Dear design office,

We run a training school for military survey crews. We need an unarmed fixed-wing survey drone with an inverted V-tail, the layout our crews meet later in service. We want 20 a year, each with two stands that carry it by the wings, 600 to 800 mm above a level classroom floor.

It carries our camera: 0.15 kg, body 30 mm wide, 42 long and 30 high, with two M3 holes 20 mm apart in the base. The camera must be able to look at any ground more than 15 degrees below the horizon. We cruise at 20 m/s and want 20 minutes with a fifth of the charge left. It never exceeds 30 m/s and must stand 3.8 g. Our licence ends at 25 kg, ready to fly.

Power comes from two packs that we own, 61 x 206 x 91 mm, 2.5 kg and 22 Ah each. In series they give 44.4 V, and the drive may draw 4.4 kW.

It starts from a cradle on a truck that reaches 65 km/h. Two upright pegs, 160 mm apart, enter 10 mm holes in the belly. We have no strip, only rough grass. It must come down there with no more than 10 g, also when the radio link or the flight controller fails. Trainees work all round it, so nobody may be able to reach a spinning blade within 700 mm of any opening. It stands in the sun at up to 40 °C.

Our bay takes a span of 4.2 m. Taken apart, it travels on a van floor of 2.6 by 1.2 m, and two people should rig it in ten minutes.

A small model-making shop will build it. They cannot laminate in moulds, and there is no money for steel tools. We aim at 15,000 euros each, without camera and packs.

# The design

**What 25 kg and 65 km/h ask of the wing**

The parts come to 22.6 kg. Leads, paint, resin and glue add about 1.2 kg, so I work with 23.8 kg, or 233 N.

The bay allows 4.2 m and I take 3.82 m. The chord runs from 445 mm at the root to 198 mm at the tip, which with the part across the fuselage gives 1.24 m². At 18 m/s the wing needs a lift coefficient of 233 / (200 x 1.24) = 0.94, within reach of a cambered section with flaps. A 3 m span of the same area would suit the bay better, but induced drag goes with the inverse square of span: (3.82 / 3)² = 1.6 times as much.

**A drive that nobody can touch**

A propeller would fly longer on the same charge, but its blades would turn in the open among trainees. I therefore put a 120 mm ducted fan inside the tail boom. Its blades lie 1.3 m behind the inlet and 0.84 m ahead of the nozzle.

The duct runs under the equipment tray, closed from nose to fan, so the equipment stays out of the airflow. Only the speed controller's cooling fins and the pitot tube with its hose reach into it. The front duct is about 8,600 mm² inside at its narrow end, close to the fan's annulus of 8,670 mm².

The motor gives 1.3 N m at 28,000 rpm, which is 3.8 kW at the shaft from 4.4 kW at the packs. That is 99 A, so the fuse is 125 A and the controller 130 A. I estimate 39 N of thrust at cruise against 17 to 20 N of drag.

**Getting down on rough grass**

Wheels or a skid need smooth ground: from 15 m/s, sliding at a friction of 0.5, the aircraft runs 23 m with the camera underneath. A parachute and a vented airbag need no strip. At 5 m/s the bag takes ½ x 23.8 x 25 = 298 J. Over 220 mm that is 1.35 kN, and with the weight 1.59 kN, or 6.8 g.

A recovery trigger with its own cell acts on the pilot's switch, when the radio link is lost, or when the flight controller falls silent. It stops the fan, opens the canopy latches and 0.3 s later fires parachute and airbag. For the lost link, the receiver's failsafe is set to give the switch's cut-off signal by itself. Switching the transmitter off would therefore fire both on the ground too, beside the trainees. Pulling the arming plug makes them safe, so it goes in only once the transmitter is on, and comes out before that is switched off.

The wing joiner passes only some 14 mm above the centre of gravity, so an aircraft hung from it would tip easily. Two aluminium lugs on the joiner raise the bridle's eyes some 70 mm above the tube's centre. But they lie 18 mm ahead of the balance point and 86 mm above it: by weight alone the aircraft would hang 12 degrees nose-up, and its fin tips would touch before the bag's 220 mm are used. The eyes must move aft.

**A canopy that must hold and must let go**

At 30 m/s suction lifts the canopy with 0.2 m² x 0.6 x 551 Pa = 66 N, and 3.8 g in a downward gust adds 28 N. Six magnet pairs hold about 110 N. That is a thin margin, and stronger magnets would fight the parachute's 300 N spring. So the magnets only seat the canopy, and two servo hooks hold it in flight. Hook and toe meet on an arc about the hook's axis, so lift does not turn the hook and it stays shut without power.

The acrylic canopy has an ABS frame. Plywood would hardly grow in the sun, and the canopy would arch.

**Balance against a long tail**

The packs lie as far forward as the tray allows. Without trim weight the centre of gravity would still be 149 mm behind the leading edge. The inlet fills the nose, so the weight goes into a flat disc beneath it, 362 mm across. There 0.92 kg of steel, 768 mm ahead of the final balance point, brings it to 118 mm.

**Wings without a laminating mould**

Formed ABS 1.4 mm thick would weigh 1.47 kg/m². I use a sandwich of the same thickness: cured glass-epoxy sheet, 0.2 mm outside and 0.1 mm inside, on 1 mm of foam. It weighs about 0.75 kg/m² and saves some 1.2 kg on 1.65 m² of wing wall. The sheets are cut flat and rolled over a form, so each tip curve is a smaller copy of the root's. A formed ABS strip makes the tight leading edge.

At 3.8 g each wing carries at most 444 N. I leave out its own weight, the fuselage's lift and any help from the skins:

- The 30 x 4 mm joiner sees 444 x 0.755 = 335 N m at its saddle: 178 MPa, against 240 for 6061-T6.
- The 32 x 0.8 mm inner spar sees 208 N m where the joiner ends: 348 MPa, against 503 for 7075-T6.
- The 16 x 1.5 mm outer spar sees 78 N m where the inner one ends: 344 MPa, against 503 for 7075-T6.

An aircraft should bear 1.5 times the load without breaking. That makes 267 MPa in the joiner and 522 and 516 in the spars, below the alloys' strength of 310 and 572. A 3 mm wall in the joiner and 1 mm in the outer spar would save 0.3 kg, but come to 321 and 703 MPa.

**Fuselage, nose and tail**

The shells and boom halves are vacuum-formed ABS on laser-cut plywood frames. One-sided forms suit 20 a year and the price. Forming asks for draft, and the flanks lean at least 3 degrees. Nose, ducts and tail block have undercuts, closed passages or sockets, so they are sintered nylon, which needs no tool. The wings' ribs and webs are plywood, half-lapped so that they set their own places.

**Six surfaces and a camera on two sizes of servo**

Arm and horn are both 24 mm long, so servo torque equals hinge torque.

| Axis | Needed | Servo stall |
|---|---|---|
| Aileron, 30 m/s | 0.25 x 551 x 0.0407 x 0.057 = 0.32 N m | 0.9 N m |
| Ruddervator, 30 m/s | 0.15 N m | 0.9 N m |
| Flap, full, 19 m/s | 0.4 x 221 x 0.083 x 0.088 = 0.65 N m | 2 N m |
| Pan and tilt, camera 20 mm off axis at 3.8 g | 0.11 N m | 0.9 N m |
| Latch, opening under 50 N | 0.25 x 50 x 0.0115 = 0.14 N m, plus its bearings | 0.65 N m |

The aileron slightly exceeds its servo's continuous 0.3 N m, but only at full deflection and top speed. The camera tilts from 10 degrees above the horizon ahead, through straight down, to 10 degrees below it aft. It pans 90 degrees each way on a ball bearing, inside a clear globe.

**Bought parts and leads**

Servos, motor, fan, bearings, globe, parachute, airbag and the electronics, apart from a servo board of our own, are bought. Six-pole plugs at the roots of wings and fins connect as these are pushed home. Wing leads pass through the ribs and are laid before the walls close. An arming plug in the right flank cuts the fan from outside.

**Building and servicing**

Nose, boom and centre frame are built separately, joined, and then closed by the lower and upper shells. Wings and fins slide on, and one M4 screw locks each. Packs and the electronics on the tray come out under the canopy, the camera under the belly cover, and each surface's servo on its own hatch. The fan is the exception: it draws out only forward, so the boom must first come off its four inner bolts, which are hard to reach once the shells are closed, or the bonded rear duct be cut free. This stays open: the bolts need an access hatch.

**Check against the brief**

- Stands: height met, wing underside about 690 mm up. Their front legs stand some 90 mm ahead of the centre of gravity, so on the stands alone about 30 N down on the nose would tip the aircraft. With the packs out it balances 5 x 351 / 18.8 = 93 mm further aft, past the saddles' ends, and would drop on its tail. Two padded plywood props therefore go with the stands, one under the rim of the nose's disc and one under the end of the boom, clear of the fins' lock screws. Their feet reach 173 mm to each side, past the pads, so a load on a pad can't tip its prop. With the packs out it would take 184 x 1139 / 191 = 1,100 N on the very end of the tail to lift the nose. The wing tips have no props, and about 160 N down on the right one would tip the aircraft even with the packs in, so props are needed there too. All props must be in place before any trainee works beside the aircraft. Whether disc and boom bear someone leaning there is to be tested first. Stands and props suit a level floor only.
- Camera: met, its size and screws fit the cradle. View: aft it starts 10 degrees below the fuselage's line, so the 15 degrees hold only up to 5 degrees nose-up. The cruise attitude must be worked out; if it is steeper, the tilt range must shift aft. The fin tips hide only a few degrees below the horizon.
- 20 minutes: to be tested. 977 Wh x 0.8 / 1.45 kW gives 32 minutes before the climb is taken off; the higher drag estimate leaves 23.
- 3.8 g: met by calculation in joiner and spars, which bear 1.5 times the load by the sums above. Before they yield, the joiner has 35% in hand and the spars 44%. To be tested in the rest of the load path, above all the boom, whose wide flats may begin to wrinkle elastically at full tail load. I accept that for its 1.1 mm wall only if the boom holds 1.5 times that load in the test, and 1.5 times the bag's peak for the landing, which is at least 1.5 x 6.8 = 10.2 g; otherwise it needs more stringers.
- 30 m/s: to be tested; servo torque and canopy hold by calculation.
- 25 kg: 23.8 kg estimated, to be weighed.
- Packs and 44.4 V: met. 4.4 kW: missed with fresh packs, which can drive the fan to the controller's limit of 30,000 rpm: 4.4 x (30 / 28)³ = 5.4 kW. The limit must come down to 28,000 rpm.
- Launch at 65 km/h: to be tested. Pegs: met, 10 mm sockets 160 mm apart.
- Landing under 10 g, and recovery after a failure: 6.8 g calculated, to be tested, also with the transmitter switched off. That is the bag's mean in a level landing, for which the bridle's eyes must move aft. The bag's peak, the parachute's opening shock and the height it needs must be worked out first.
- Blades 700 mm from openings: met, 0.84 m from the nozzle, the nearest opening that leads to them. The vents and the canopy's hatchway are closer, but the duct's wall shuts them off from the fan.
- 40 °C: to be tested. I expect the canopy to arch by about 1 mm, within the hooks' 1.5 mm of play.
- Span: met, 3.82 m. Van: met, the fuselage is 2.29 m long and 0.93 m wide over the joiner, and the wings stand on edge beside it.
- Rigging in ten minutes: to be tested; four screws, and the plugs of wings and fins connect by themselves.
- Price: not costed. One-sided forms, flat-cut sheet and printed parts serve it.

The main open point is stability. Estimates of the neutral point spread from 109 to 156 mm, and at the low end the aircraft would be unstable. This must be settled, and the balance measured, before the first flight.

design.py (build123d, millimetres) builds the pieces and their assembly, and ends with product, the parts list, where each made piece names the folder of its shop programs. Its other words: bodies: what moves as one, the first standing still; joins: how the copies of a body hold; joints: a tree, each at 0 in the pose drawn; loops: pins that close a linkage; cables: drawn only; order: each copy with the way it comes from, and how far; show: about six seconds of the product at work; yearly: how many are made in a year; spec: the ratings, loads, sizes and flows of such a product; drives: what moves each axis; tools: tool points with their payload; balances: it walks, flies, swims or balances. Part 1 of 5:

FILE: design.py
"""Fixed-wing survey UAV with an inverted V-tail, on its two lattice stands, with a padded prop under nose and tail.

Aircraft frame: x along the left wing, y aft, z up, from the wing's leading edge in the plane of the chines.
"""
import math
from functools import cache

from build123d import *


# ---- Attitude on the stands
DATUM = (0, 25, 700)
PITCH = 3  # nose up: the wings' flat undersides lie level

# ---- Walls and fits
SHELL, BOOM_WALL, BELLY_WALL, CANOPY_WALL, DISH_WALL = 1.6, 1.1, 1.2, 1.8, 1.8
# Wings and fins have a sandwich wall, bonded under vacuum over a form: glass-epoxy sheet on both sides of a foam core, which is rigid PMI
SKIN, CORE, LINER, RESIN = 0.2, 1, 0.1, 0.05
SANDWICH = SKIN + CORE + LINER + 2 * RESIN
LAYERS = {"skin": (0, SKIN), "core": (SKIN + RESIN, CORE), "liner": (SANDWICH - LINER, LINER)}  # depth under the face, thickness
NYLON, NOSE_WALL = 2, 2.5  # walls of sintered pieces
PLY, THIN_PLY, WEB_PLY = 6, 4, 2
BOND, TAPE = 0.2, 0.1  # glue line, adhesive film
CLEAR = {2.2: 2.6, 3: 3.4, 4: 4.5, 5: 5.5}  # clearance holes
LEAD_IN = 0.5
SLIP = 0.4  # play of what plugs into a sintered socket
TRIM, SEAM = 10, 0.08  # formed shells are longer by so much at each end, and are trimmed so far short of their seams
ANCHOR_NUTS = {4: (5.3, 15), 5: (6.3, 17)}  # barrel, flange
PILOT = {2.2: 1.7, 2.9: 2.3}  # for thread-forming screws
CONNECTOR, CONNECTOR_NOSE = (9, 22, 16), (6, 18, 8)  # six poles, at the roots of wings, fins and boom
LOCK_SEAT, TUBE_PLUG = 9.5, (8.9, 28)  # an M4 screw passes through a tube of each wing and fin, and a tapped plug in it

# ---- Centre fuselage
NOSE_SEAM, BELLY_SEAM, BOOM_SEAM, TAIL_SEAM, TAIL_END = -350, 228, 675, 1346, 1541
SILL_Z, SILL_RISE, NOSE_RISE = 29, 4.75, 6.3  # the canopy's sill at the nose seam, and its slopes aft and ahead
FLANK_X, FLANK_FLARE, FLANK_TUCK, FLANK_LEAN = 95, 0.14, 0.055, 0.17  # the flat forward sides
BELLY_Z, BELLY_ENDS = -60, (BELLY_SEAM + 0.6, BOOM_SEAM - 1)  # rim and ends of the belly cover
HULL_ROWS = [  # y, chine x, strake root x z, shoulder x z, sill x, lower crease x z, bilge x z
    (-200, 116, 114.3, 10, 110.9, 30, 109, 114.9, -20, 110.2, -106),
    (-130, 131, 120, 17, 116, 36, 113, 122, -34, 117, -107),
    (-66, 146, 125, 28, 121, 43, 117, 127, -54, 114, -109),
    (0, 162, 133, 33, 127, 48, 120, 130, -66, 111, -111),
    (55, 172, 153, 29, 137, 53, 122, 133, -72, 110, -113.2),
    (125, 175, 164, 28, 149, 58, 122, 135, -75, 110, -116),
    (228, 175, 164, 30, 151, 61, 115, 135, -75, 110, -120),
    (340, 175, 163, 31, 151, 62, 100, 140, -75, 118, -116),
    (440, 174, 161.5, 31, 149, 62, 77, 143, -75, 124, -110),
    (540, 172, 159, 31, 146, 62, 39, 144, -75, 128, -104),
    (675, 167, 154, 31.5, 141, 63, 20, 143, -75, 130, -100)]
BELLY_ROWS = [(228, 110, -120), (284, 108, -144), (382, 108, -144), (486, 108, -144), (584, 114, -104), (675, 122, -68)]  # y, bilge x z
VENT, VENT_Z = (-54, 2), (-9, -33)  # oval vent under each strake: from and to
SIDE_HOLE, SIDE_HOLE_AT = 6, (79, -66)  # low in the left side: diameter; y z
ROOT_WINDOW, UPPER_WINDOW_X, LOWER_WINDOW_X = (105, 296), (162, 167), (168, 169)  # for the joiners: from and to
HATCHWAY, SILL_WIDTH = (-338, 430), 25  # opening under the canopy
POD_ROWS = [(452, [(140, 25), (163, 25), (160, 36), (158, 40), (140, 41)]),  # raised pod behind each wing: y, corners x z
            (505, [(128, 27), (167, 27), (197, 65), (197, 68), (128, 72)]),
            (588, [(128, 34), (168, 34), (198, 65), (198, 68), (128, 72)])]
SHELF_ROWS = [(560, [(133, 31), (163, 31), (180, 42), (180, 44), (133, 70)]),
              (662, [(133, 36), (156, 36), (172, 41), (172, 43), (133, 69)])]
POD_HOLLOWS = [[(470, [(138, 28), (162, 28), (169, 46), (138, 49)]), (505, [(130, 29), (166, 29), (194, 66), (130, 70)]), (586, [(130, 36), (167, 36), (195, 66), (130, 70)])],
               [(578, [(125, 34), (161, 34), (175, 43), (135, 66)]), (660, [(125, 38), (156, 38), (168, 42), (135, 65)])]]
STRIP = [(-447, 15), (-447, -21), (-244, 0.5), (-244, 33)]  # film aerials on the forward sides: corners y z
PATCH, PATCHES = 38, [(-347, -52), (-296, -50)]
FILM = 0.5
STRIP_FEED, PATCH_FEEDS, FEED_D = (-290, 12), [(-334, -44), (-296, -50)], 3  # holes under them for the leads
STATIC_PORT, STATIC_PORT_AT = (1, 2.9, 8, 10), (-215, -50)  # in the right side: bore, stem, its length, flange; y z
ARMING, ARMING_HOLE, ARMING_AT = (44, 30, 18), 25, (-92, -74)  # the arming socket's case, behind a hole in the right side at y z

# ---- Canopy
CANOPY_ROWS = [(0, 66), (102, 78), (192, 89), (265, 96), (358, 98), (470, 90), (610, 68), (746, 39), (838, 17), (892, 6)]  # along the sill, height
CANOPY_CREST = 33  # half width of its flattened top
CANOPY_GAP = 0.3  # over the deck: it stands on its magnets
GRIP_ALONG, GRIP_LENGTH, GRIP_LEDGE = 440, 60, (14, 18, 4)  # on its right side: reach, height, thickness of the ledge
LANYARD_PLATE, LANYARD_EYE = 644, (662, 10)  # the closed end of the canopy's frame: its start along the sill; place and diameter of its eye
BEAK_ROWS = [(-664, 4), (-627, 19), (-537, 41), (-426, 58), (-350, 66)]  # front canopy: y, height

# ---- Nose
NOSE_ROWS = [(-666, 25, -19, -40), (-630, 35, -15, -60), (-580, 50, -10, -85), (-520, 67, -4, -96), (-450, 81, 0, -97)]  # y, side x z, belly z
NECK_PLAN = [(66, -422), (116, -470), (126, -619), (58, -628), (19, -667)]  # the neck's half outline
NECK_FLARE = [(-148, 19), (-147, 19), (-144, 12), (-139, 6), (-131, 0.5), (-120, -4), (-105, -6), (-88, -5), (-74, -2.5), (-62, 0), (0, 0)]  # z, spread
CHEEK = (61, -620, -5)  # a point of the neck's sloping top
CHEEK_FALL = (0.62, 0.1)  # outward and aft
NECK_BLEND = (-428, -97, 22, 68)  # between the neck's back and the belly: corner y z, radius, half width
INLET_ROWS = [(-690, 123, -146, -44, 56, -14), (-560, 97, -132, -41, 50, -15),  # y, side x, floor z, eave z, roof x z
              (-458, 77, -101, -38, 50, -18), (-420, 73, -90, -38, 50, -20), (NOSE_SEAM, 71, -89, -38, 50, -22)]
INLET_LIP = 4
DISC_AT, DISC_D, DISC_H = (0, -566, -148), 362, 26
DISC_SEAM, DISC_EDGES, DISC_ACCESS = 12, ((13, 5), (6, 7)), 9  # depth of the seam; upper and lower bevel; holes for the key
DISC_SCREWS = [(x, y) for x in (-92, 92) for y in (-8, 72)]  # from the disc's centre
WEIGHT_R, WEIGHT_CHORD, WEIGHT_WIDTH, WEIGHT_ARM, WEIGHT_T = 164, -50, 290, 14, 4  # trim weight in the front of the disc, with two arms to its screws
NOSE_BOLTS = [(x, z) for x in (-76, 76) for z in (-86, 10)]
NOSE_PEGS, PEG_D = [(-80, -32), (80, -32)], 8
NOSE_WAYS, NOSE_WAY_D = [(-72, -6), (72, -6)], 10  # for the pitot hose and the satellite receiver's lead

# ---- Air duct: closed from the inlet to the fan, under the tray
DUCT_ROWS = [(NOSE_SEAM, 142, -89, -22, 22), (NOSE_SEAM + PLY, 142, -89, -22, 22), (-130, 166, -84, -22, 22), (BELLY_SEAM, 166, -84, -22, 22),  # y, width, floor z, roof z, corner
             (305, 160, -67, -1, 22), (382, 160, -46, 20, 30), (520, 142, -40, 58, 44), (655, 122.4, -39.2, 83.2, 61), (BOOM_SEAM, 122.4, -39.2, 83.2, 61)]
DUCT_SEAMS, DUCT_WALL, DUCT_LAP = (NOSE_SEAM, -20, 305, 671.8), 1.2, 10
DUCT_STRUT, DUCT_STRUTS_END, DUCT_FOOT = 24, 520, (60, 470)  # struts keep roof and floor apart against the suction; the foot's width and y

# ---- Tail boom
BOOM_ROWS = [(675, 167, 0, 141, 148, -59), (1027, 141, 29, 128, 125, -22), (1346, 119, 55, 112, 104, 12.5), (1541, 118, 70, 114, 100, 34)]  # y, chine x z, shoulder x, bilge x z
ROOF_Z, ROOF_FALL, ROOF_RISE, RIDGE_X = 122.5, 0.42, 0.01, 20
KEEL_Z, KEEL_RISE = -67, 0.11
LONGERON = (20, 4, 648, 0.5)  # behind both seams: width, depth, length, vee
STRINGER, STRINGER_X = (3, 10), (75, 62)  # on edge, in the middle of the roof's and the floor's flats: size; x at the front and the rear
TAIL_RECESS = (112, 1496, 64, 77)  # in each side, over the fin: floor x, from y, from and to z
PANEL, PANEL_AT = (54, 345, 1), (82, 855)  # dark panel on the left roof slope
NOZZLE, NOZZLE_Z = (126, 64), 73

# ---- Wings and fins. Their frames: x along the span from the root, y aft from the root's leading edge
WING_ROOT, DIHEDRAL = (185, 0, 0), 1.1
FIN_ROOT, ANHEDRAL = (122, 1365, 53), 36
UNDERSIDE = 3  # slope of the flat rear underside
SHROUD = 6.5  # the skins end so far ahead of the hinge line
# Pairs are root, tip. Each curve of the tip is a smaller copy of the root's, so that flat sheet wraps the panel
WING = dict(span=1655, lead=(0, 55), hinge=(357, 196), hinge_z=4, nose=8, back=7, crest=(160, 133), top=(42, 21), flat=(130, 123), spar=(10, 22), strip=(1, 1655), lap=10,
            core=(17, 11), touch={1: (0.08, 0.18, 0.33, 0.55, 0.83, 1.04, 1.22, 1.47), -1: (0.07, 0.19, 0.4, 0.72)})
FIN = dict(span=505, lead=(0, 46), hinge=(133, 133), hinge_z=0, nose=6, back=UNDERSIDE, flat=(40, 80), spar=(8, 16), strip=(1, 507), lap=10,
           core=(17, 15), touch={side: (0.22, 0.63) for side in (1, -1)})
ROLL_FLAT = 1.5  # the walls are rolled in arcs; flats at least this wide lie between them, and touch the aerofoil so many of its curves from the nose
STEP = 940  # of the trailing edge, where the flap ends
END_GAP = 1.5
CAP_ROWS = [(0, 0, 0, 0, 0), (10, 3, 0, 0, 2), (26, 13, 0, -2, 6), (44, 17, -1, -3, 10), (60, 13, -4, -2, 14), (68, 5, -8, 4, 20)]  # tip cap: x, rise of top, of underside, set-back of nose and tail
CAP_CREST = 112  # y of the top of its swell
FAIRING_ROWS = [(-BOND, 0), (-12, 1), (-24, 4.5), (-38, 12), (-56, 16)]  # root fairing: x, swell

# ---- Inside of the wings and fins
SPAR_AT, PIN_AT, WING_WAY = (125, 8), (280, 6), (168, 7)  # y z of main spar, rear pin, cable way
JOINER, REAR_PIN = (30, 4, 280), (12, 1.5, 120)  # tube diameter, wall, reach into each wing
JOINER_BEND = 300
INNER_SPAR, OUTER_SPAR, PIN_SOCKET = (32, 0.8, 765), (16, 1.5, 1032), (14, 0.8, 205)  # tube diameter, wall, length
OUTER_SPAR_FROM = 640
BUSH = (30.2, 16.2, 20)  # between the two spar tubes
RIBS = [3, 200, 390, 580, 760, 1060, 1360, 1653]
WEBS = [(88, 8), (150, 6), (215, 5)]  # they tie the skins together and keep them from buckling: y, number of the last rib
WEB_NOTCH = (216, 320, 15)  # in the last web, over the flap servo: from, to, height
NOSE_STRIP_WALL, BARE_NOSE = 1.1, 3  # this strip is the leading edge; the skins lap onto it from so far back, and their step is filled
LIGHTENING, WEB_PITCH = (54, 250), 45  # y of the holes in the ribs, and the pitch of those in the webs
WING_WAY_D, LOCK_BLOCK, LOCK_ACCESS = 14, (16, 20), 8
FIN_SPAR, FIN_PIN, FIN_REACH = (12, 1.5, 305), (6, 70), 48
FIN_SPAR_Y, FIN_PIN_Y, FIN_WAY_Y, FIN_PLAY = 42, 100, 72, 0.1
WING_LOCK_X, FIN_LOCK_X = REAR_PIN[2] - TUBE_PLUG[1] / 2, TUBE_PLUG[1] / 2 - FIN_REACH
FIN_RIBS = [(0, 16), (248, 252), (501, 505)]

# ---- Servos: 25-tooth spline of 5.9 with an M3 screw
FLAP_SERVO = dict(length=40.4, width=20, ears=54.5, ear=2.5, holes=(49.5, 10), screw=2.9, up=10, down=26.7, axis=10.1, collar=(13, 1.6))
THIN_SERVO = dict(length=30, width=10, ears=42, ear=1.6, holes=(36, 0), screw=2.2, up=7, down=24, axis=6, collar=(9, 1.2))
SPLINE_D, SPLINE_H, SPLINE_GRIP, SPLINE_FLOOR = 5.9, 3.8, 3.2, 1.8
LEVER, LEVER_T = 24, 3  # servo arm and horn are equal, so the surface turns as the servo does
HORN_TAB, HATCH_T = (6, 26), SANDWICH + BOND
ROD_END_LENGTH, BALL_WIDTH, ROD_GRIP = 21, 6, 8
HINGE_STEM, HINGE_HOLE, HINGE_REACH, HINGE_SLOT, HINGE_SLOT_END = 3, 3.1, 22, 5, 4

# ---- Control surfaces
TRAILING_EDGE = 1.6
SURFACE_SPAR, SURFACE_TAIL, SURFACE_RIB, SURFACE_BAY, SURFACE_CORNER = 7, 12, 10, 90, 7  # a spruce frame: widths behind the hinge line, at the trailing edge and of the ribs; their pitch
SURFACE_SKIN_FROM = 1  # glass-epoxy sheet covers both flats from so far behind the hinge line
FLAP = dict(panel=WING, span=(-7, STEP - END_GAP), chord=88, hinges=(50, 275, 460, 680, 890), link=300, rod=96, servo=FLAP_SERVO, range=[0, 35])
AILERON = dict(panel=WING, span=(STEP, WING["span"] - END_GAP), chord=57, hinges=(980, 1150, 1325, 1470, 1620), link=1300, rod=46, servo=THIN_SERVO, range=[-20, 20])
RUDDERVATOR = dict(panel=FIN, span=(END_GAP, FIN["span"]), chord=47, hinges=(45, 125, 230, 350, 465), link=100, rod=46, servo=THIN_SERVO, range=[-25, 25])
SURFACES = (FLAP, AILERON, RUDDERVATOR)
RUDDER_CLIP = (40, 14)  # its corner at the root is cut off

# ---- Frames of the fuselage
BULKHEADS = {  # y of the front face, half width of the tray that passes it, half outline of the opening over the tray
    "nose": (NOSE_SEAM, 66, None),
    "battery": (-130, 80, None),
    "spar": (SPAR_AT[0] - JOINER[0] / 2 - BOND - PLY, 90, [(128, -16), (134, 26), (122, 48)]),
    "belly": (BELLY_SEAM - PLY, 80, [(148, -16), (128, 52)])}
SIDE_WINDOW, SIDE_WINDOW_AT = (30, 36), (85, 10)  # for the leads, in the bulkhead that stops the batteries: size; x z
OPENING_R = 12
MID_FRAME = 1010
KEEL_WIDTH, FRONT_KEEL, REAR_KEEL = 11, (NOSE_SEAM + PLY + BOND, BULKHEADS["spar"][0] - BOND, -1.5), (300, BOOM_SEAM - PLY - BOND, 0)  # from, to, height
TRAY_Z, TRAY_WIDTH = -20, 200
TRAY_TOP, FLOOR_TOP = TRAY_Z + THIN_PLY, BELLY_Z + PLY
SADDLE_X, SADDLE_T, SADDLE_BOLTS, SADDLE_FOOT, SADDLE_WALL, SADDLE_WIDTH, SADDLE_FILLET = 146, 12, 27, 6, 4, 66, 3.5
BOOM_BOLTS = [(-62, 78), (62, 78), (-84, -44), (84, -44)]
BOOM_DOWEL, BOOM_DOWELS, BOOM_CONNECTORS = (6, 12), [(-125, -30), (125, -30)], [(128, 20), (-128, 20)]
BOOM_WAY, MID_WAY, TAIL_WAY = (96, 26), (85, 30), (92, 42)  # cable ways: x and height of the motor's slot; x z of the others
GUIDES, GUIDE_Z, GUIDE_EYE, GUIDE_TENON = [(106, 300), (106, 530)], 30, (30, 42, 7), 14  # for the leads: x y; eye inside, outside, slit
BELLY_SCREWS = [(x, y) for x in (-94, 94) for y in (256, 500)]
ACCESS_D = 12
FLOOR_GAP, FLOOR_TENON = (170, 440), (115, 24)  # the duct rises between the floor's rails: width, end; x and width of the rails' tenons
FLOOR_WINDOWS = [(116, 382, 32, 72), (-116, 382, 32, 72), (120, 266, 26, 48), (-120, 266, 26, 48), (106, 466, 56, 40), (-106, 466, 56, 40), (0, 602, 250, 106), (0, 512, 150, 48)]  # x, y, width, length
FRAME_HOLES, FRAME_HOLE_D = [(104, 54), (102, -12), (140, -8)], 22  # lighten the frames of the boom's joint
MAGNET, MAGNETS_ALONG, CANOPY_PIN, CANOPY_PIN_ALONG, SILL_LINE = (8, 6), (60, 380, 620), (5, 12), 200, 15
DECK_HOLES = (10, 8)  # round magnets and pins

# ---- Canopy latches: under each sill a servo swings a hook over a toe of the canopy's keeper, at the centre of its lift
LATCH_X, LATCH_ALONG, LATCH_DROP, LATCH_SWING = 91, 365, 26, 60  # the hook's axis: x, along the sill, under it
HOOK_R, HOOK_HUB, HOOK_BACK, HOOK_T = 17, 5.5, 12, 9
TOE_R, TOE_GRIP, TOE_PLAY, TOE_GAP = 10, 6, 1.5, 1  # toe and hook meet on an arc about the axis, so that lift can't turn the hook: radius, overlap, play, room beside it
HOOK_END_PLAY = 0.5
KEEPER_T, KEEPER_BAR, KEEPER_SHANK, LATCH_TENON = 3, (224, 8), 7, 8
LATCH_WEB, LATCH_KNEE, LATCH_PAD, LATCH_POST = 8, [(-14, 6), (-14, -7), (50, -38), (80, -38)], (18, 3, 18), 6  # the knee's corners are from the axis
HOOK_SLEEVE, SLEEVE_PLAY = (3.2, 6, 6), 0.3  # the hook's journal: bore, diameter, length

# ---- Landing airbag, flush in the belly under the centre of gravity; places are from its middle
AIRBAG, AIRBAG_FLANGE, AIRBAG_AT, BELLY_FALL = (160, 180, 26), (168, 216), (0, 100, -114.9), 2.25
AIRBAG_SCREWS = [(x, y) for x in (-60, 60) for y in (-100, 100)]
AIRBAG_FRAME = (196, -140, 120)  # width, from, to
LAUNCH_SOCKETS, LAUNCH_SOCKET_D = [(-80, -124), (80, -124)], 10  # take the pegs of the launch cradle

# ---- Ducted fan: z along its axis from the boom's front face
FAN_Z, FAN_BORE, FAN_WALL = 22, 120, 1.5
FAN_BOLT_R, FAN_BOLT_TURNS = 77, (30, 150, 210, 330)
FAN_FLANGE, FAN_LIP, FAN_LENGTH, FAN_HUB, FAN_BLADES, FAN_VANES = 3, 12, 115, 58, 12, 7
MOTOR_D, MOTOR_FRONT, MOTOR_BASE, MOTOR_FOOT, MOTOR_PCD, MOTOR_SHAFT, MOTOR_TIP = 56, 32, 102, 21, 30, 8, -10
MOTOR_PLATE, CONE_LENGTH, IMPELLER_FRONT = 6, 68, 4
DRIVE_PIN, DRIVE_PIN_R = (3, 5), 10  # two on the motor's face, in the impeller's hub
PIPE, PIPE_RISE, OUTLET_LENGTH, OUTLET_SOCKET = (100, 0.5, 492), 4.4, 75, 10

# ---- Camera ball
BALL_AT, BALL_D, BALL_WALL, BALL_NECK, BALL_TOP = (0, 382, -196), 200, 2, 172, 64
DAMPER, DAMPERS = (15, 15), [(x, y) for x in (-96, 96) for y in (-52, 52)]
PAN_PLATE_T, PAN_RIB, PAN_BEARING_Z = 4, (3, 12), 60
PAN_PLATE = BELLY_Z - BALL_AT[2] - DAMPER[1] - PAN_PLATE_T
PAN_BEARING, TILT_BEARING = (15, 24, 5, 17.9), (8, 16, 5, 10.6)  # 6802 and 688: bore, outside, width, inner ring
SEAT_PLAY = 0.04  # the rings are bonded with retaining compound
YOKE_GAP, YOKE_ARM, YOKE_BRIDGE, YOKE_WIDTH = 25, 6, 36, 28
TILT_PIN = (7.98, 13, 10.5, 2, 5)  # diameter, length, head, its height, bore
CAMERA, CAMERA_SCREWS, CRADLE_T = (30, 42, 30), (-10, 10), 3

# ---- Equipment: centre of the underside, size, sockets on the top
BATTERY, STRAPS, STRAP, BUFFER = (61, 206, 91), (-285, -180), (20, 1.2), (124, 38, 8)
BATTERY_AT = (31, BULKHEADS["battery"][0] - BATTERY[1] / 2)  # between a foam buffer on the nose bulkhead and the next bulkhead
RESERVE_AT, RESERVE = (-75, -25, TRAY_TOP), (30, 96, 18)
UNITS = {
    "power": ((0, -98, TRAY_TOP), (120, 34, 16), {"left": (18, 0, 18), "right": (-18, 0, 18), "fan": (-44, 0, 18), "regulator": (44, 0, 14), "data": (0, 0, 10)}),
    "fan": ((-36, -30, TRAY_TOP), (45, 92, 28), {"in": (-8, -26, 18), "signal": (13, -26, 8), "motor": (0, 30, 22)}),
    "regulator": ((9, -48, TRAY_TOP), (36, 56, 14), {"in": (6, -20, 14), "servo": (6, 2, 14), "logic": (-8, 20, 10)}),
    "reserve": (RESERVE_AT, RESERVE, {"out": (0, -18, 14)}),
    "reserve regulator": ((52, 19, TRAY_TOP), (43, 17, 7), {"in": (14, 0, 8), "out": (-14, 0, 8)}),
    "controller": ((0, 60, TRAY_TOP), (44, 82, 16), {"logic": (-13, -32, 10), "servos": (9, -32, 18), "satellite": (-11, -14, 10), "reserve": (11, -14, 10),
                                                     "air": (-11, 4, 10), "radio": (11, 4, 10), "receiver": (-11, 22, 10), "trigger": (11, 22, 10), "power": (-11, 35, 10)}),
    "radio": ((42, 64, TRAY_TOP), (30, 54, 12), {"data": (-4, 0, 10), "camera": (-4, 20, 10), "left": (8, -21, 5), "right": (-8, -21, 5)}),
    "trigger": ((76, 58, TRAY_TOP), (30, 50, 14), {"throttle": (-7, -18, 8), "arming": (7, -18, 8), "right latch": (-7, -6, 8), "left latch": (7, -6, 8),
                                                   "receiver": (-7, 6, 8), "airbag": (7, 6, 8), "data": (-7, 18, 8), "parachute": (7, 18, 8)}),
    "receiver": ((-52, 78, TRAY_TOP), (36, 40, 10), {"data": (8, 10, 10), "cut": (8, -3, 8), **{k: (12 - 8 * k, -14, 5) for k in range(4)}}),
    "air": ((-66, 41, TRAY_TOP), (24, 26, 10), {"data": (4, 7, 10), "hose": (6, -7, 5), "static": (-6, -7, 5)})}
HEAT_SINK, HEAT_SINK_Y, HEAT_SINK_FINS = (32, 40, 16), -22, 6  # the speed controller's fins reach through the tray into the duct
SOCKET_H, ARMING_PLUG, PLUG_DEPTH, PLUG_GRIP = 4, (20, 10, 16), 10, 0.04
PARACHUTE, PARACHUTE_Y, BRIDLE_X = (110, 72, 150), 182, 32
SATELLITE, SATELLITE_Y, SATELLITE_WAY = (50, 16), -425, -378
PITOT, PITOT_AT, PITOT_WAY = (4, 80), (0, -570, -48), -468
BOARD, BOARD_AT, BOARD_LIFT = (60, 80, 1.6), (60, -36), 12
BOARD_HOLES = [(x, y) for x in (-25.5, 25.5) for y in (-35.5, 35.5)]
HEADERS = [(13, -28 + 7 * k) for k in range(9)]  # keyed, three pins at 2.54: six surfaces, pan, tilt, the flight controller's second supply
BOARD_SUPPLY, BOARD_RESERVE, BOARD_SIGNALS = (-11, -33), (-11, 33), (25, 0)

# ---- Bridle lugs on the wing joiner: their eyes stand high over the centre of gravity, so that the aircraft hangs level under its parachute
LUG_X, LUG_T, LUG_WALL, LUG_ARM, LUG_FILLET = 78, 6, 6, 18, 4
LUG_EYE, LUG_EYE_AT, LUG_COUNTERSINK = 8, (-19, 72), 11  # from the joiner's centre: aft along the sill, and square to it
SILL_EAR, BRIDLE_LOOP = (70, 12, 50), 26  # an ear of the sill frame backs each lug: inner x, length there and at its root; the cord's spliced loop

# ---- Stands
STANDS = [(940, 210, 2), (-709, 159, 102)]
LEGS, LEG = [(0, -156), (91, 78), (-91, 78)], (20, 1.5, 675)
BRACE_D, BRACE_SLOPE, BRACES, RUNGS = 6, 38, (142, 337, 532), (50, 350, 640)
PLATE_T, PLATE_RIM = 3, 18
PAD_RIBS, PAD_Y, PAD_WIDTH = (5, 4), (38, 230), 25  # a foam saddle under this rib of the left and the right wing; from and to
PROPS, PROP_BOARD, PROP_HEAD = {"nose": (-549, 518), "tail": (1213, 588)}, 490, (360, 360, 12)  # y of each prop, and height of the two boards that cross under its head; their length
NOSE_PAD, TAIL_PAD = (130, 170, 60), (140, 320, 60)  # a ring under the disc's rim and a saddle under the boom's end, before they are cut to fit


# ======== Frames

POSE = Pos(DATUM) * Rot(-PITCH, 0, 0)
SILL = Pos(0, NOSE_SEAM, SILL_Z) * Rot(SILL_RISE, 0, 0)
WING_AT = Pos(WING_ROOT) * Rot(0, -DIHEDRAL, 0)
FIN_AT = Pos(FIN_ROOT) * Rot(0, ANHEDRAL, 0)
ALONG_X, BACK_X = Rot(0, 90, 0), Rot(0, -90, 0)  # turn a piece's z that way
AFT, FORWARD, DOWN = Rot(-90, 0, 0), Rot(90, 0, 0), Rot(180, 0, 0)
NOSE_DECK = Pos(0, NOSE_SEAM, SILL_Z) * Rot(NOSE_RISE, 0, 0) * Pos(0, SATELLITE_Y - NOSE_SEAM)
FAN = Pos(0, BOOM_SEAM, FAN_Z) * AFT
PIPE_AT = FAN * Pos(0, 0, FAN_LENGTH) * Rot(PIPE_RISE, 0, 0) * Pos(0, 0, OUTLET_LENGTH)
BELLY = Pos(AIRBAG_AT) * Rot(-BELLY_FALL, 0, 0)
SINK_AT = Pos(UNITS["fan"][0]) * Pos(0, HEAT_SINK_Y)
FAN_EARS = [Rot(0, 0, turn) * Pos(FAN_BOLT_R, 0) for turn in FAN_BOLT_TURNS]
FAN_SEAT = Pos(0, BOOM_SEAM, FAN_Z) * FORWARD
GIMBAL = Pos(BALL_AT)
PAN_SERVO = Pos(0, 0, PAN_PLATE + PAN_PLATE_T + THIN_SERVO["ear"]) * DOWN
TILT_SERVO = Location(Plane((YOKE_GAP + YOKE_ARM + THIN_SERVO["ear"], 0, 0), (0, 0, -1), (-1, 0, 0)))
TILT_SEAT = Pos(-YOKE_GAP - YOKE_ARM, 0) * ALONG_X
KEEPER = SILL * Pos(0, LATCH_ALONG) * FORWARD
LATCH = KEEPER * Pos(LATCH_X, -LATCH_DROP)  # x outboard, y up, z forward
HOOK = LATCH * Rot(0, 0, -LATCH_SWING)  # open, as on the ground; it stands upright over the toe in flight
LATCH_SERVO = Pos(0, 0, SPLINE_GRIP - HOOK_T / 2 - SPLINE_H - THIN_SERVO["collar"][1] - THIN_SERVO["up"]) * Rot(0, 0, 180)
ON_END = (Align.CENTER, Align.CENTER, Align.MIN)


def tan(degrees):
    return math.tan(math.radians(degrees))


def cos(degrees):
    return math.cos(math.radians(degrees))


def steps(a, b, pitch):
    count = max(round(abs(b - a) / pitch), 1)
    return [a + (b - a) * k / count for k in range(count + 1)]


def opposite(place, flip="x"):
    """The place on the right side for a piece that is symmetric along its own axis flip, or mirrored along it."""
    frame = Plane(place)
    origin, x, z = (Vector(-v.X, v.Y, v.Z) for v in (frame.origin, frame.x_dir, frame.z_dir))
    return Location(Plane(origin, -x if flip == "x" else x, -z if flip == "z" else z))


def both(*places, flip="x"):
    return [*places, *(opposite(p, flip) for p in places)]


WING_LOCK, FIN_LOCK = WING_AT * Pos(WING_LOCK_X, *PIN_AT), FIN_AT * Pos(FIN_LOCK_X, FIN_SPAR_Y)
FIN_LOCKS = both(FIN_LOCK * DOWN)
FIN_CONNECTORS = both(FIN_AT * Pos(0, FIN_WAY_Y) * ALONG_X)
CONNECTORS = both(WING_AT * Pos(0, *WING_WAY) * ALONG_X) + FIN_CONNECTORS + [Pos(x, BOOM_SEAM, z) * AFT for x, z in BOOM_CONNECTORS]
SADDLES = both(WING_AT * Pos(SADDLE_X - WING_ROOT[0], *SPAR_AT) * ALONG_X, flip="z")
SADDLE_SEATS = [saddle * Pos(side * SADDLE_BOLTS, SADDLE_FOOT - JOINER[0] / 2 - BOND) * AFT for saddle in SADDLES for side in (1, -1)]
LUG = WING_AT * Pos(LUG_X - WING_ROOT[0], *SPAR_AT) * Rot(SILL_RISE, 0, 0) * Location(Plane.YZ)
LUG_MOUTHS = [Pos(LUG_EYE_AT) * turn * Pos(0, 0, LUG_T / 2) for turn in (Location(), DOWN)]


# ======== Lines of the fuselage

def between(rows, y):
    """A row at y, on fair curves that pass through the given rows without overshoot and run on straight."""
    rates = [[(v - u) / (b[0] - a[0]) for u, v in zip(a, b)] for a, b in zip(rows, rows[1:])]
    slopes = [rates[0], *([2 * p * q / (p + q) if p * q > 0 else 0 for p, q in zip(a, b)] for a, b in zip(rates, rates[1:])), rates[-1]]
    if not rows[0][0] < y < rows[-1][0]:
        k = 0 if y <= rows[0][0] else -1
        return [v + s * (y - rows[k][0]) for v, s in zip(rows[k], slopes[k])][1:]
    k = max(i for i, r in enumerate(rows) if r[0] < y)
    h = rows[k + 1][0] - rows[k][0]
    t = (y - rows[k][0]) / h
    return [(1 + 2 * t) * (1 - t) ** 2 * a + t * (1 - t) ** 2 * h * p + t * t * (3 - 2 * t) * b + t * t * (t - 1) * h * q
            for a, b, p, q in zip(rows[k], rows[k + 1], slopes[k], slopes[k + 1])][1:]


def mirrored(corners):
    return [(-x, *rest) for x, *rest in corners[::-1]]


def sill_z(y):
    return SILL_Z + (y - NOSE_SEAM) * tan(SILL_RISE)


def nose_deck_z(y):
    return SILL_Z + (y - NOSE_SEAM) * tan(NOSE_RISE)


def flank_x(y, z):
    return FLANK_X + FLANK_FLARE * (y - NOSE_SEAM) - (FLANK_LEAN * z if z > 0 else -FLANK_TUCK * z)


def roof_z(x, y):
    return ROOF_Z - ROOF_FALL * x + ROOF_RISE * (y - BOOM_SEAM)


def hull_row(y):
    first = HULL_ROWS[0]
    if y >= first[0]:
        return between(HULL_ROWS, y)
    share = sill_z(y) / sill_z(first[0])
    strake, shoulder, crease = first[3] * share, first[5] * share, first[8]
    bilge = between([(NOSE_ROWS[-1][0], NOSE_ROWS[-1][3]), (first[0], first[10])], y)[0]
    return [flank_x(y, 0), flank_x(y, strake), strake, flank_x(y, shoulder), shoulder, flank_x(y, sill_z(y)), flank_x(y, crease), crease, flank_x(y, bilge), bilge]


# A section is a list of corners (x, z, length of the rounding), counter-clockwise.
def upper_section(y):
    chine, ux, uz, sx, sz, sill = hull_row(y)[:6]
    side = [(chine, 0, 6), (ux, uz, 8), (sx, sz, 14), (sill, sill_z(y), 4)]
    return side + mirrored(side)


def lower_section(y):
    chine, *_, lx, lz, bx, bz = hull_row(y)
    side = [(bx, bz, 9), (lx, lz, 4), (chine, 0, 6)]
    return mirrored(side) + side


def hull_section(y):
    return upper_section(y) + lower_section(y)[1:-1]


def belly_section(y):
    rim = width_at(lower_section(y), BELLY_Z)
    side = [(*between(BELLY_ROWS, y), 8), (rim - 2, BELLY_Z - 5, 4), (rim, BELLY_Z - 0.6, 0)]
    return mirrored(side) + side


def boom_half_section(y):
    cx, cz, sx, bx, bz = between(BOOM_ROWS, y)
    return [(0, KEEL_Z + KEEL_RISE * (y - BOOM_SEAM), 4), (bx, bz, 7), (cx, cz, 3), (sx, roof_z(sx, y), 9), (RIDGE_X, roof_z(RIDGE_X, y), 9), (0, roof_z(RIDGE_X, y) + 1, 4)]


def boom_section(y):
    side = boom_half_section(y)
    return side + mirrored(side[1:-1])


def hood(width, height, z=0.0):
    crest = 1 / (1 / CANOPY_CREST ** 4 + 1 / (0.55 * width) ** 4) ** 0.25
    side = [(width, z, 0), (width - 0.24 * (width - crest), z + 0.66 * height, 80), (crest, z + height, 5)]
    return side + mirrored(side)


def canopy_section(along):
    return hood(hull_row(NOSE_SEAM + along * cos(SILL_RISE))[5] - 1, between(CANOPY_ROWS, along)[0])


def nose_section(y):
    x, z, belly = between(NOSE_ROWS, y) if y < NOSE_ROWS[-1][0] else (flank_x(y, 0), 0, hull_row(y)[-1])
    side = [(x + FLANK_TUCK * (belly - z), belly, 9), (x, z, 2), (x - FLANK_LEAN * (nose_deck_z(y) - z), nose_deck_z(y), 4)]
    return side + mirrored(side)


def beak_section(y):
    return hood(nose_section(y)[2][0] - 1, between(BEAK_ROWS, y)[0], nose_deck_z(y) + BOND)


def inlet_section(y):
    x, floor, eave, roof_x, roof = between(INLET_ROWS, y)
    rounding = 0.42 * (eave - floor)
    side = [(x, floor, rounding), (x, eave, 0.75 * rounding), (roof_x, roof, 0.6 * rounding)]
    return side + mirrored(side)


def duct_row(y):
    a, b = next((a, b) for a, b in zip(DUCT_ROWS, DUCT_ROWS[1:]) if y <= b[0])
    return [u + (v - u) * (y - a[0]) / (b[0] - a[0]) for u, v in zip(a, b)][1:]


def duct_outline(y, wall=0.0):
    width, floor, roof, corner = duct_row(y)
    with BuildSketch() as outline:
        with Locations((0, (floor + roof) / 2)):
            RectangleRounded(width - 2 * wall, roof - floor - 2 * wall, corner - wall)
    return outline.sketch


def dish_section(side):
    r, (wide, high), face = DISC_D / 2, DISC_EDGES[side < 0], -DISC_H * (side < 0)
    half = [(r, -DISC_SEAM, 0), (r - 1, face - side * high, 4), (r - wide, face, 4)]
    return (half + mirrored(half))[::side]


def inset(corners, wall, closed=True):
    """The corners moved inward by wall. The ends of an open section stay just short of its rim."""
    points, out = [Vector(c[0], c[1]) for c in corners], []
    for k, p in enumerate(points):
        before, after = p - points[k - 1], points[(k + 1) % len(points)] - p
        a, b = before.normalized(), after.normalized()
        turn = a.cross(b).Z
        if not closed and k in (0, len(points) - 1):
            out.append((p + (b * SEAM - a * wall if k == 0 else b * wall - a * SEAM) / turn, 0))
            continue
        rounding = min(corners[k][2], 0.45 * before.length, 0.45 * after.length)
        out.append((p + Vector(-a.Y - b.Y, a.X + b.X) * (wall / (1 + a.dot(b))), max(rounding - wall * turn / (1 + a.dot(b)), 0.4)))
    return out


def width_at(corners, z, wall=0.0):
    """Half width of a section at height z, so far inside its outer face."""
    points = [p for p, _ in inset(corners, wall)]
    return max(p.X + (q.X - p.X) * (z - p.Y) / (q.Y - p.Y) for p, q in zip(points, points[1:] + points[:1]) if min(p.Y, q.Y) <= z < max(p.Y, q.Y))


def flank_seat(side, y, z):
    """On the lower shell's left (1) or right (-1) side: z inward, y upward."""
    at = lambda y, z: Vector(side * width_at(lower_section(y), z), y, z)
    along, up = (at(y - 5, z) - at(y + 5, z)) * side, at(y, z + 1) - at(y, z)
    return Location(Plane(at(y, z), along, along.cross(up)))


STATIC_SEAT, ARMING_SEAT = flank_seat(-1, *STATIC_PORT_AT), flank_seat(-1, *ARMING_AT)
FLANK_HOLES = [(STATIC_SEAT, FEED_D), (ARMING_SEAT, ARMING_HOLE), (flank_seat(1, *SIDE_HOLE_AT), SIDE_HOLE)]
ARMING_BACK = SHELL + 3 + ARMING[2]
ARMING_TERMINALS = [Pos(x, ARMING[1] / 2, ARMING_BACK - ARMING[2] / 2) for x in (-13, 0, 13)]  # in, sense contact, out


def contour(corners, wall=0.0, closed=True):
    """The section as runs of control points: two for a flat, three for a rounded corner."""
    moved, bends = inset(corners, wall, closed), []
    for k, (p, r) in enumerate(moved):
        ends = [p + (q - p).normalized() * min(r, 0.48 * (q - p).length) for q in (moved[k - 1][0], moved[(k + 1) % len(moved)][0])]
        bends.append([ends[0], p, ends[1]] if r else [p])
    runs = []
    for bend, following in zip(bends, bends[1:] + bends[:1] * closed):
        runs += [bend] * (len(bend) > 1) + [[bend[-1], following[0]]]
    return runs


def band(outer, inner):
    """The runs round a wall that has these two faces."""
    return [*outer, [outer[-1][-1], inner[-1][-1]], *(run[::-1] for run in inner[::-1]), [inner[0][0], outer[0][0]]]


def face_on(plane, runs):
    lift = lambda run: [plane.from_local_coords(Vector(*p)) for p in run]
    return Face(Wire([Edge.make_line(*lift(run)) if len(run) == 2 else Edge.make_bezier(*lift(run)) for run in runs]))


def station(y):
    return Plane.XZ.offset(-y)


@cache
def body(section, start, end, wall=0.0, pitch=25):
    """The solid inside the sections from start to end, less wall."""
    with BuildPart() as solid:
        loft([face_on(station(y), contour(section(y), wall)) for y in steps(start, end, pitch)])
    return solid.part


@cache
def skin(section, start, end, wall, pitch=25):
    """An open shell through the sections from start to end."""
    with BuildPart() as shell:
        loft([face_on(station(y), band(contour(section(y), 0, False), contour(section(y), wall, False))) for y in steps(start + SEAM, end - SEAM, pitch)])
    return shell.part


def sharp_hull_section(y):
    return [(x, z, r if z else 0.4) for x, z, r in hull_section(y)]


def mirror_of(piece):
    with BuildPart() as other:
        add(piece.mirror(Plane.YZ))
    return other.part


# ======== Lines of the wing and fin

def at_span(panel, key, x):
    root, tip = panel[key]
    return root + (tip - root) * x / panel["span"]


def sweep_of(panel):
    return math.degrees(math.atan2(panel["hinge"][0] - panel["hinge"][1], panel["span"]))


def hinge_frame(panel, x):
    """On the hinge line at span x: x along it, y toward the trailing edge."""
    return Pos(x, at_span(panel, "hinge", x), panel["hinge_z"]) * Rot(0, 0, -sweep_of(panel))


def foil(panel, x, side, wall=0.0, short=SHROUD, nose=None):
    """The upper (side 1) or lower (-1) face of the aerofoil at span x, from the leading edge to short of the hinge line."""
    lead, hinge = at_span(panel, "lead", x), at_span(panel, "hinge", x)
    cambered = side > 0 and "top" in panel
    slope = tan(panel["back"] if side > 0 else UNDERSIDE)
    height = lambda y: panel["nose"] + side * panel["hinge_z"] + (hinge - y) * slope - wall
    flat = hinge - 26 if cambered else at_span(panel, "flat", x)
    crest = at_span(panel, "crest", x) if cambered else flat - 6
    top = at_span(panel, "top", x) - wall if cambered else height(flat) + 3 * slope
    lead += 1.15 * wall if nose is None else nose
    third = (flat - crest) / 3
    runs = [[(lead, 0), (lead, 0.5 * top - (0.3 if cambered else 0.75) * max(wall, 0)), (lead + 0.42 * (crest - lead), top), (crest, top)],
            [(crest, top), (crest + third, top), (flat - third, height(flat - third)), (flat, height(flat))],
            [(flat, height(flat)), (hinge - short, height(hinge - short))]]
    return [[(y, side * z) for y, z in run] for run in runs]


def aerofoil(panel, x, wall=0.0, short=SHROUD, nose=None):
    upper, lower = foil(panel, x, 1, wall, short, nose), foil(panel, x, -1, wall, short, nose)
    return [*upper, [upper[-1][-1], lower[-1][-1]], *(run[::-1] for run in lower[::-1])]


def foil_z(x, side, y, wall=SANDWICH + BOND / 2):
    """Height of the wing's upper or lower face at y, so far inside it."""
    points = [curve @ (k / 40) for curve in (Edge.make_bezier(*run) for run in foil(WING, x, side, wall)) for k in range(41)]
    p, q = next((p, q) for p, q in zip(points, points[1:]) if p.X <= y < q.X)
    return p.Y + (q.Y - p.Y) * (y - p.X) / (q.X - p.X)


def lead_sweep(panel):
    return math.degrees(math.atan2(panel["lead"][1], panel["span"]))


def nose_runs(panel, along, wall):
    """The nose of the aerofoil, so far inside its face, cut square to the leading edge."""
    squeeze, halves = cos(lead_sweep(panel)), []
    x = along * squeeze
    for side in (1, -1):
        a, b, c, d = (Vector((y - at_span(panel, "lead", x)) * squeeze, z) for y, z in foil(panel, x, side, wall)[0])
        t = 0.3
        for _ in range(8):
            t = math.sqrt((panel["lap"] - a.X) / (3 * (1 - t) * (c - a).X + t * (d - a).X))
        ab, bc, cd = a + (b - a) * t, b + (c - b) * t, c + (d - c) * t
        abc, bcd = ab + (bc - ab) * t, bc + (cd - bc) * t
        halves.append([a, ab, abc, abc + (bcd - abc) * t])
    return [halves[0][::-1], halves[1]]


def wall_corners(panel, x, side, depth, layer="skin"):
    """A layer's front edge, the corners between its flats and its rear edge, so far under the face: y z. Core and liner begin behind the nose strip, on the second flat."""
    first, front = (0, BARE_NOSE) if layer == "skin" else (1, at_span(panel, "core", x))
    curves, at_root = ([Edge.make_bezier(*run) for run in foil(panel, span, side)] for span in (x, 0))
    touches = [(curves[int(u)] @ (u % 1), at_root[int(u)] % (u % 1)) for u in (*panel["touch"][side][first:], 2)]
    flats = [(way.Y / way.X, p.Y - (p.X * way.Y + side * depth) / way.X) for p, way in touches]  # slope, z at y = 0
    front += at_span(panel, "lead", x) + side * depth * touches[0][1].Y
    ys = [front, *((b - a) / (m - n) for (m, a), (n, b) in zip(flats, flats[1:])), at_span(panel, "hinge", x) - SHROUD]
    return [Vector(y, slope * y + z) for y, (slope, z) in zip(ys, [flats[0], *flats])]


def wall_rolls(panel, side, depth, layer):
    """Angle and radius at each corner. The radii are the largest that fit at the tip, and the layers' are concentric."""
    tip = wall_corners(panel, panel["span"], side, 0)
    flats, rolls = [b - a for a, b in zip(tip, tip[1:])], []
    room = [flats[0].length, *(flat.length / 2 for flat in flats[1:])]
    for k, (before, after) in enumerate(zip(flats, flats[1:])):
        angle = math.copysign(before.get_angle(after), before.cross(after).Z)
        radius = math.floor((min(room[k:k + 2]) - ROLL_FLAT / 2) / tan(abs(angle) / 2))
        rolls.append((angle, radius + math.copysign(depth, side * angle)))
    return rolls if layer == "skin" else rolls[1:]


def wall_runs(panel, x, side, depth, layer):
    corners = wall_corners(panel, x, side, depth, layer)
    runs, start = [], corners[0]
    for before, corner, after, (angle, radius) in zip(corners, corners[1:], corners[2:], wall_rolls(panel, side, depth, layer)):
        a, b = ((p - corner).normalized() * radius * tan(abs(angle) / 2) for p in (before, after))
        runs += [[start, corner + a], [corner + a, corner + a / 3, corner + b / 3, corner + b]]
        start = corner + b
    return [*runs, [start, corners[-1]]]


def panel_core(panel, start, end, wall, short):
    with BuildPart() as core:
        loft([face_on(Plane.YZ.offset(x), aerofoil(panel, x, wall, short)) for x in (start, end)], ruled=True)
    return core.part

def cap_body(rows, wall):
    """The tip cap: the tip's whole aerofoil swells into a rounded rim."""
    tip, faces = WING["span"], []
    tail = WING["hinge"][1] + AILERON["chord"]
    for x, rise, drop, nose, trim in rows:
        lead, end, mid = WING["lead"][1] + nose + wall, tail - trim - 12 * wall, 0.12 * max(x, 0)
        halves = []
        for side, swell in ((1, rise), (-1, drop)):
            crest, top = foil(WING, tip, side, wall)[0][-1]
            crest = CAP_CREST if rise else crest
            top, edge = top + side * swell, WING["hinge_z"] + mid + side * TRAILING_EDGE / 2
            halves.append([[(lead, mid), (lead, (top + mid) / 2), (lead + 0.42 * (crest - lead), top), (crest, top)],
                           [(crest, top), (crest + 45, top), (end - 40, edge + side * 4.5 + 0.7 * swell * (side > 0)), (end, edge)]])
        upper, lower = halves
        faces.append(face_on(Plane.YZ.offset(x), [*upper, [upper[-1][-1], lower[-1][-1]], *(run[::-1] for run in lower[::-1])]))
    with BuildPart() as cap:
        loft(faces)
    return cap.part


@cache
def neck_body(wall):
    """The neck between nose and disc: a pointed prow, cheeks with sloping tops, and a waist that flares into the disc."""
    plan = [(x, y, 12) for x, y in NECK_PLAN[::-1]]
    plan += mirrored(plan)
    level = lambda z, spread: face_on(Plane.XY.offset(z), contour(plan, wall - spread))
    with BuildPart() as neck:
        if wall:
            loft([level(NECK_FLARE[0][0] + wall, 0), *(level(z, spread) for z, spread in NECK_FLARE if spread <= 0)], ruled=True)
        else:
            loft([level(*row) for row in NECK_FLARE[:2]])
            loft([level(*row) for row in NECK_FLARE[1:-1]])
            loft([level(*row) for row in NECK_FLARE[-2:]])
        for side in (1, -1):
            split(bisect_by=Plane((side * CHEEK[0], *CHEEK[1:]), z_dir=(side * CHEEK_FALL[0], CHEEK_FALL[1], 1)).offset(-wall), keep=Keep.BOTTOM)
        split(bisect_by=Plane((0, NOSE_ROWS[0][0], CHEEK[2] - 1.5), z_dir=(0, 0.02, 1)).offset(-wall), keep=Keep.BOTTOM)
    return neck.part


# ======== Fuselage skins

def plan_outline(half_width, start, end, corner, pitch=45):
    """A face that is symmetric about the y axis, with fair sides and rounded corners."""
    side = [(half_width(y), y) for y in steps(start, end, pitch)]
    with BuildSketch() as outline:
        with BuildLine():
            Spline(*side)
            Spline(*mirrored(side))
            for x, y in (side[0], side[-1]):
                Line((-x, y), (x, y))
        make_face()
        fillet(outline.vertices(), corner)
    return outline.sketch


def sill_x(along):
    return hull_row(NOSE_SEAM + along * cos(SILL_RISE))[5]


def on_sill(*alongs):
    return [(side * (sill_x(a) - SILL_LINE), a) for a in alongs for side in (1, -1)]


def root_windows(front_x, rear_x):
    half = [(front_x, ROOT_WINDOW[0]), (200, ROOT_WINDOW[0]), (200, ROOT_WINDOW[1]), (rear_x, ROOT_WINDOW[1])]
    with BuildSketch() as windows:
        for corners in (half, mirrored(half)):
            Polygon(*corners, align=None)
        fillet(windows.vertices(), 6.5)
    return windows.sketch


def upper_openings():
    hatchway, windows = plan_outline(lambda y: hull_row(y)[5] - SILL_WIDTH, *HATCHWAY, 10), root_windows(*UPPER_WINDOW_X)
    with BuildSketch() as openings:
        add(hatchway)
        add(windows)
        for d, spots in zip(DECK_HOLES, (on_sill(*MAGNETS_ALONG), on_sill(CANOPY_PIN_ALONG))):
            with Locations(*[(x, NOSE_SEAM + along * cos(SILL_RISE)) for x, along in spots]):
                Circle(d / 2)
    return openings.sketch


def lower_openings():
    windows = root_windows(*LOWER_WINDOW_X)
    edge = lambda y, z: width_at(lower_section(y), z)
    wide = edge(sum(VENT) / 2, VENT_Z[0]) - edge(sum(VENT) / 2, VENT_Z[1])
    with BuildSketch() as openings:
        add(windows)
        for side in (1, -1):
            front, rear = (Vector(side * (edge(y, sum(VENT_Z) / 2) - SHELL / 2), y) for y in VENT)
            with Locations((front + rear) / 2):
                SlotOverall((rear - front).length, round(wide), rotation=math.degrees(math.atan2(rear.Y - front.Y, rear.X - front.X)))
    return openings.sketch


def airbag_openings():
    with BuildSketch() as openings:
        with Locations(AIRBAG_AT[:2]):
            RectangleRounded(AIRBAG_FLANGE[0] + 1, AIRBAG_FLANGE[1] + 1, OPENING_R + 0.5)
            with Locations(*LAUNCH_SOCKETS):
                Circle(LAUNCH_SOCKET_D / 2 + 0.5)
    return openings.sketch


def belly_openings():
    with BuildSketch() as openings:
        with Locations(BALL_AT[:2]):
            Circle(BALL_NECK / 2 + BOND)
        with Locations(*BELLY_SCREWS):
            Circle(ACCESS_D / 2)
    return openings.sketch


def make_upper_shell():
    with BuildPart() as shell:
        add(skin(upper_section, NOSE_SEAM, BOOM_SEAM, SHELL))
        extrude(upper_openings(), 200, dir=(0, 0, 1), both=True, mode=Mode.SUBTRACT)
        with BuildSketch(Plane.YZ):
            with Locations(STRIP_FEED):
                Circle(FEED_D / 2)
        extrude(amount=200, both=True, mode=Mode.SUBTRACT)
    return shell.part


def make_lower_shell():
    with BuildPart() as shell:
        add(skin(lower_section, NOSE_SEAM, BOOM_SEAM, SHELL))
        with Locations((0, BELLY_SEAM, BELLY_Z)):
            Box(400, 500, 100, align=(Align.CENTER, Align.MIN, Align.MAX), mode=Mode.SUBTRACT)
        extrude(lower_openings(), 200, dir=(0, 0, 1), both=True, mode=Mode.SUBTRACT)
        extrude(airbag_openings(), 200, dir=(0, 0, -1), mode=Mode.SUBTRACT)
        with BuildSketch(Plane.YZ):
            with Locations(*PATCH_FEEDS):
                Circle(FEED_D / 2)
        extrude(amount=200, both=True, mode=Mode.SUBTRACT)
        for seat, d in FLANK_HOLES:
            with Locations(seat):
                Hole(d / 2, 2 * SHELL)
    return shell.part


def make_belly_cover():
    with BuildPart() as cover:
        add(skin(belly_section, BELLY_ENDS[0] - TRIM, BELLY_ENDS[1] + TRIM, BELLY_WALL, 8))
        for y, keep in zip(BELLY_ENDS, (Keep.BOTTOM, Keep.TOP)):
            split(bisect_by=station(y), keep=keep)
        extrude(belly_openings(), 200, dir=(0, 0, -1), mode=Mode.SUBTRACT)
    return cover.part


def make_canopy():
    return skin(canopy_section, 0, CANOPY_ROWS[-1][0], CANOPY_WALL)


def make_canopy_grip():
    """A ledge for the fingers, by which the canopy is tipped off its magnets"""
    reach, high, ledge = GRIP_LEDGE
    with BuildPart() as grip:
        for along in steps(GRIP_ALONG, GRIP_ALONG + GRIP_LENGTH, 20):
            foot, top = (-width_at(canopy_section(along), z, -BOND / 2) for z in (1, high))
            with BuildSketch(station(along)):
                Polygon((foot, 1), (top, high), (top - reach, high - 1), (top - reach, high - ledge), (top - 5, high - ledge), (foot - NYLON, 1), align=None)
        loft()
    return grip.part


def make_boom_half():
    return skin(boom_half_section, BOOM_SEAM, TAIL_SEAM, BOOM_WALL, 60)


def longeron_section():
    width, depth, _, vee = LONGERON
    return [(0, 0), (width / 2, vee), (width / 2, depth), (-width / 2, depth), (-width / 2, vee)]


def make_longeron():
    with BuildPart() as longeron:
        with BuildSketch():
            Polygon(*longeron_section(), align=None)
        extrude(amount=LONGERON[2])
    return longeron.part


def make_stringer():
    with BuildPart() as stringer:
        Box(*STRINGER, LONGERON[2], align=(Align.CENTER, Align.MIN, Align.MIN))
    return stringer.part


def stringer_seat(y, up):
    """Inside the boom's floor (up 1) or roof (-1), on the left: the foot of a stringer, and the way it stands."""
    corners = [Vector(x, y, z) for x, z, _ in boom_half_section(y)]
    a, b = corners[:2] if up > 0 else corners[3:5]
    x, inward = between(list(zip((BOOM_SEAM, TAIL_SEAM), STRINGER_X)), y)[0], (b - a).cross(Vector(0, 1, 0)).normalized()
    return a + (b - a) * ((x - a.X) / (b.X - a.X)) + inward * (BOOM_WALL + BOND / 2), inward


def at_stringer(up):
    (front, _), (_, inward), (rear, _) = (stringer_seat(y, up) for y in (BOOM_SEAM + PLY + 1, MID_FRAME, TAIL_SEAM))
    return Location(Plane(front, inward.cross(rear - front), rear - front))


def make_front_canopy():
    tip = BEAK_ROWS[0][0]
    with BuildPart() as canopy:
        add(body(beak_section, tip, NOSE_SEAM, 0, 16))
        add(body(beak_section, tip + 16, NOSE_SEAM + 4, CANOPY_WALL, 16), mode=Mode.SUBTRACT)
        with BuildSketch(Plane(NOSE_DECK).offset(-1)):  # the floor is only a bonding flange
            Polygon((66, 90), (-66, 90), (-60, -30), (-18, -180), (18, -180), (60, -30), align=None)
        extrude(amount=4, mode=Mode.SUBTRACT)
        split(bisect_by=Plane(SILL * FORWARD).offset(0.6), keep=Keep.TOP)
    return canopy.part


def opening(half):
    with BuildSketch() as hole:
        Polygon(*half, *mirrored(half), align=None)
        fillet(hole.vertices(), OPENING_R)
    return hole.sketch
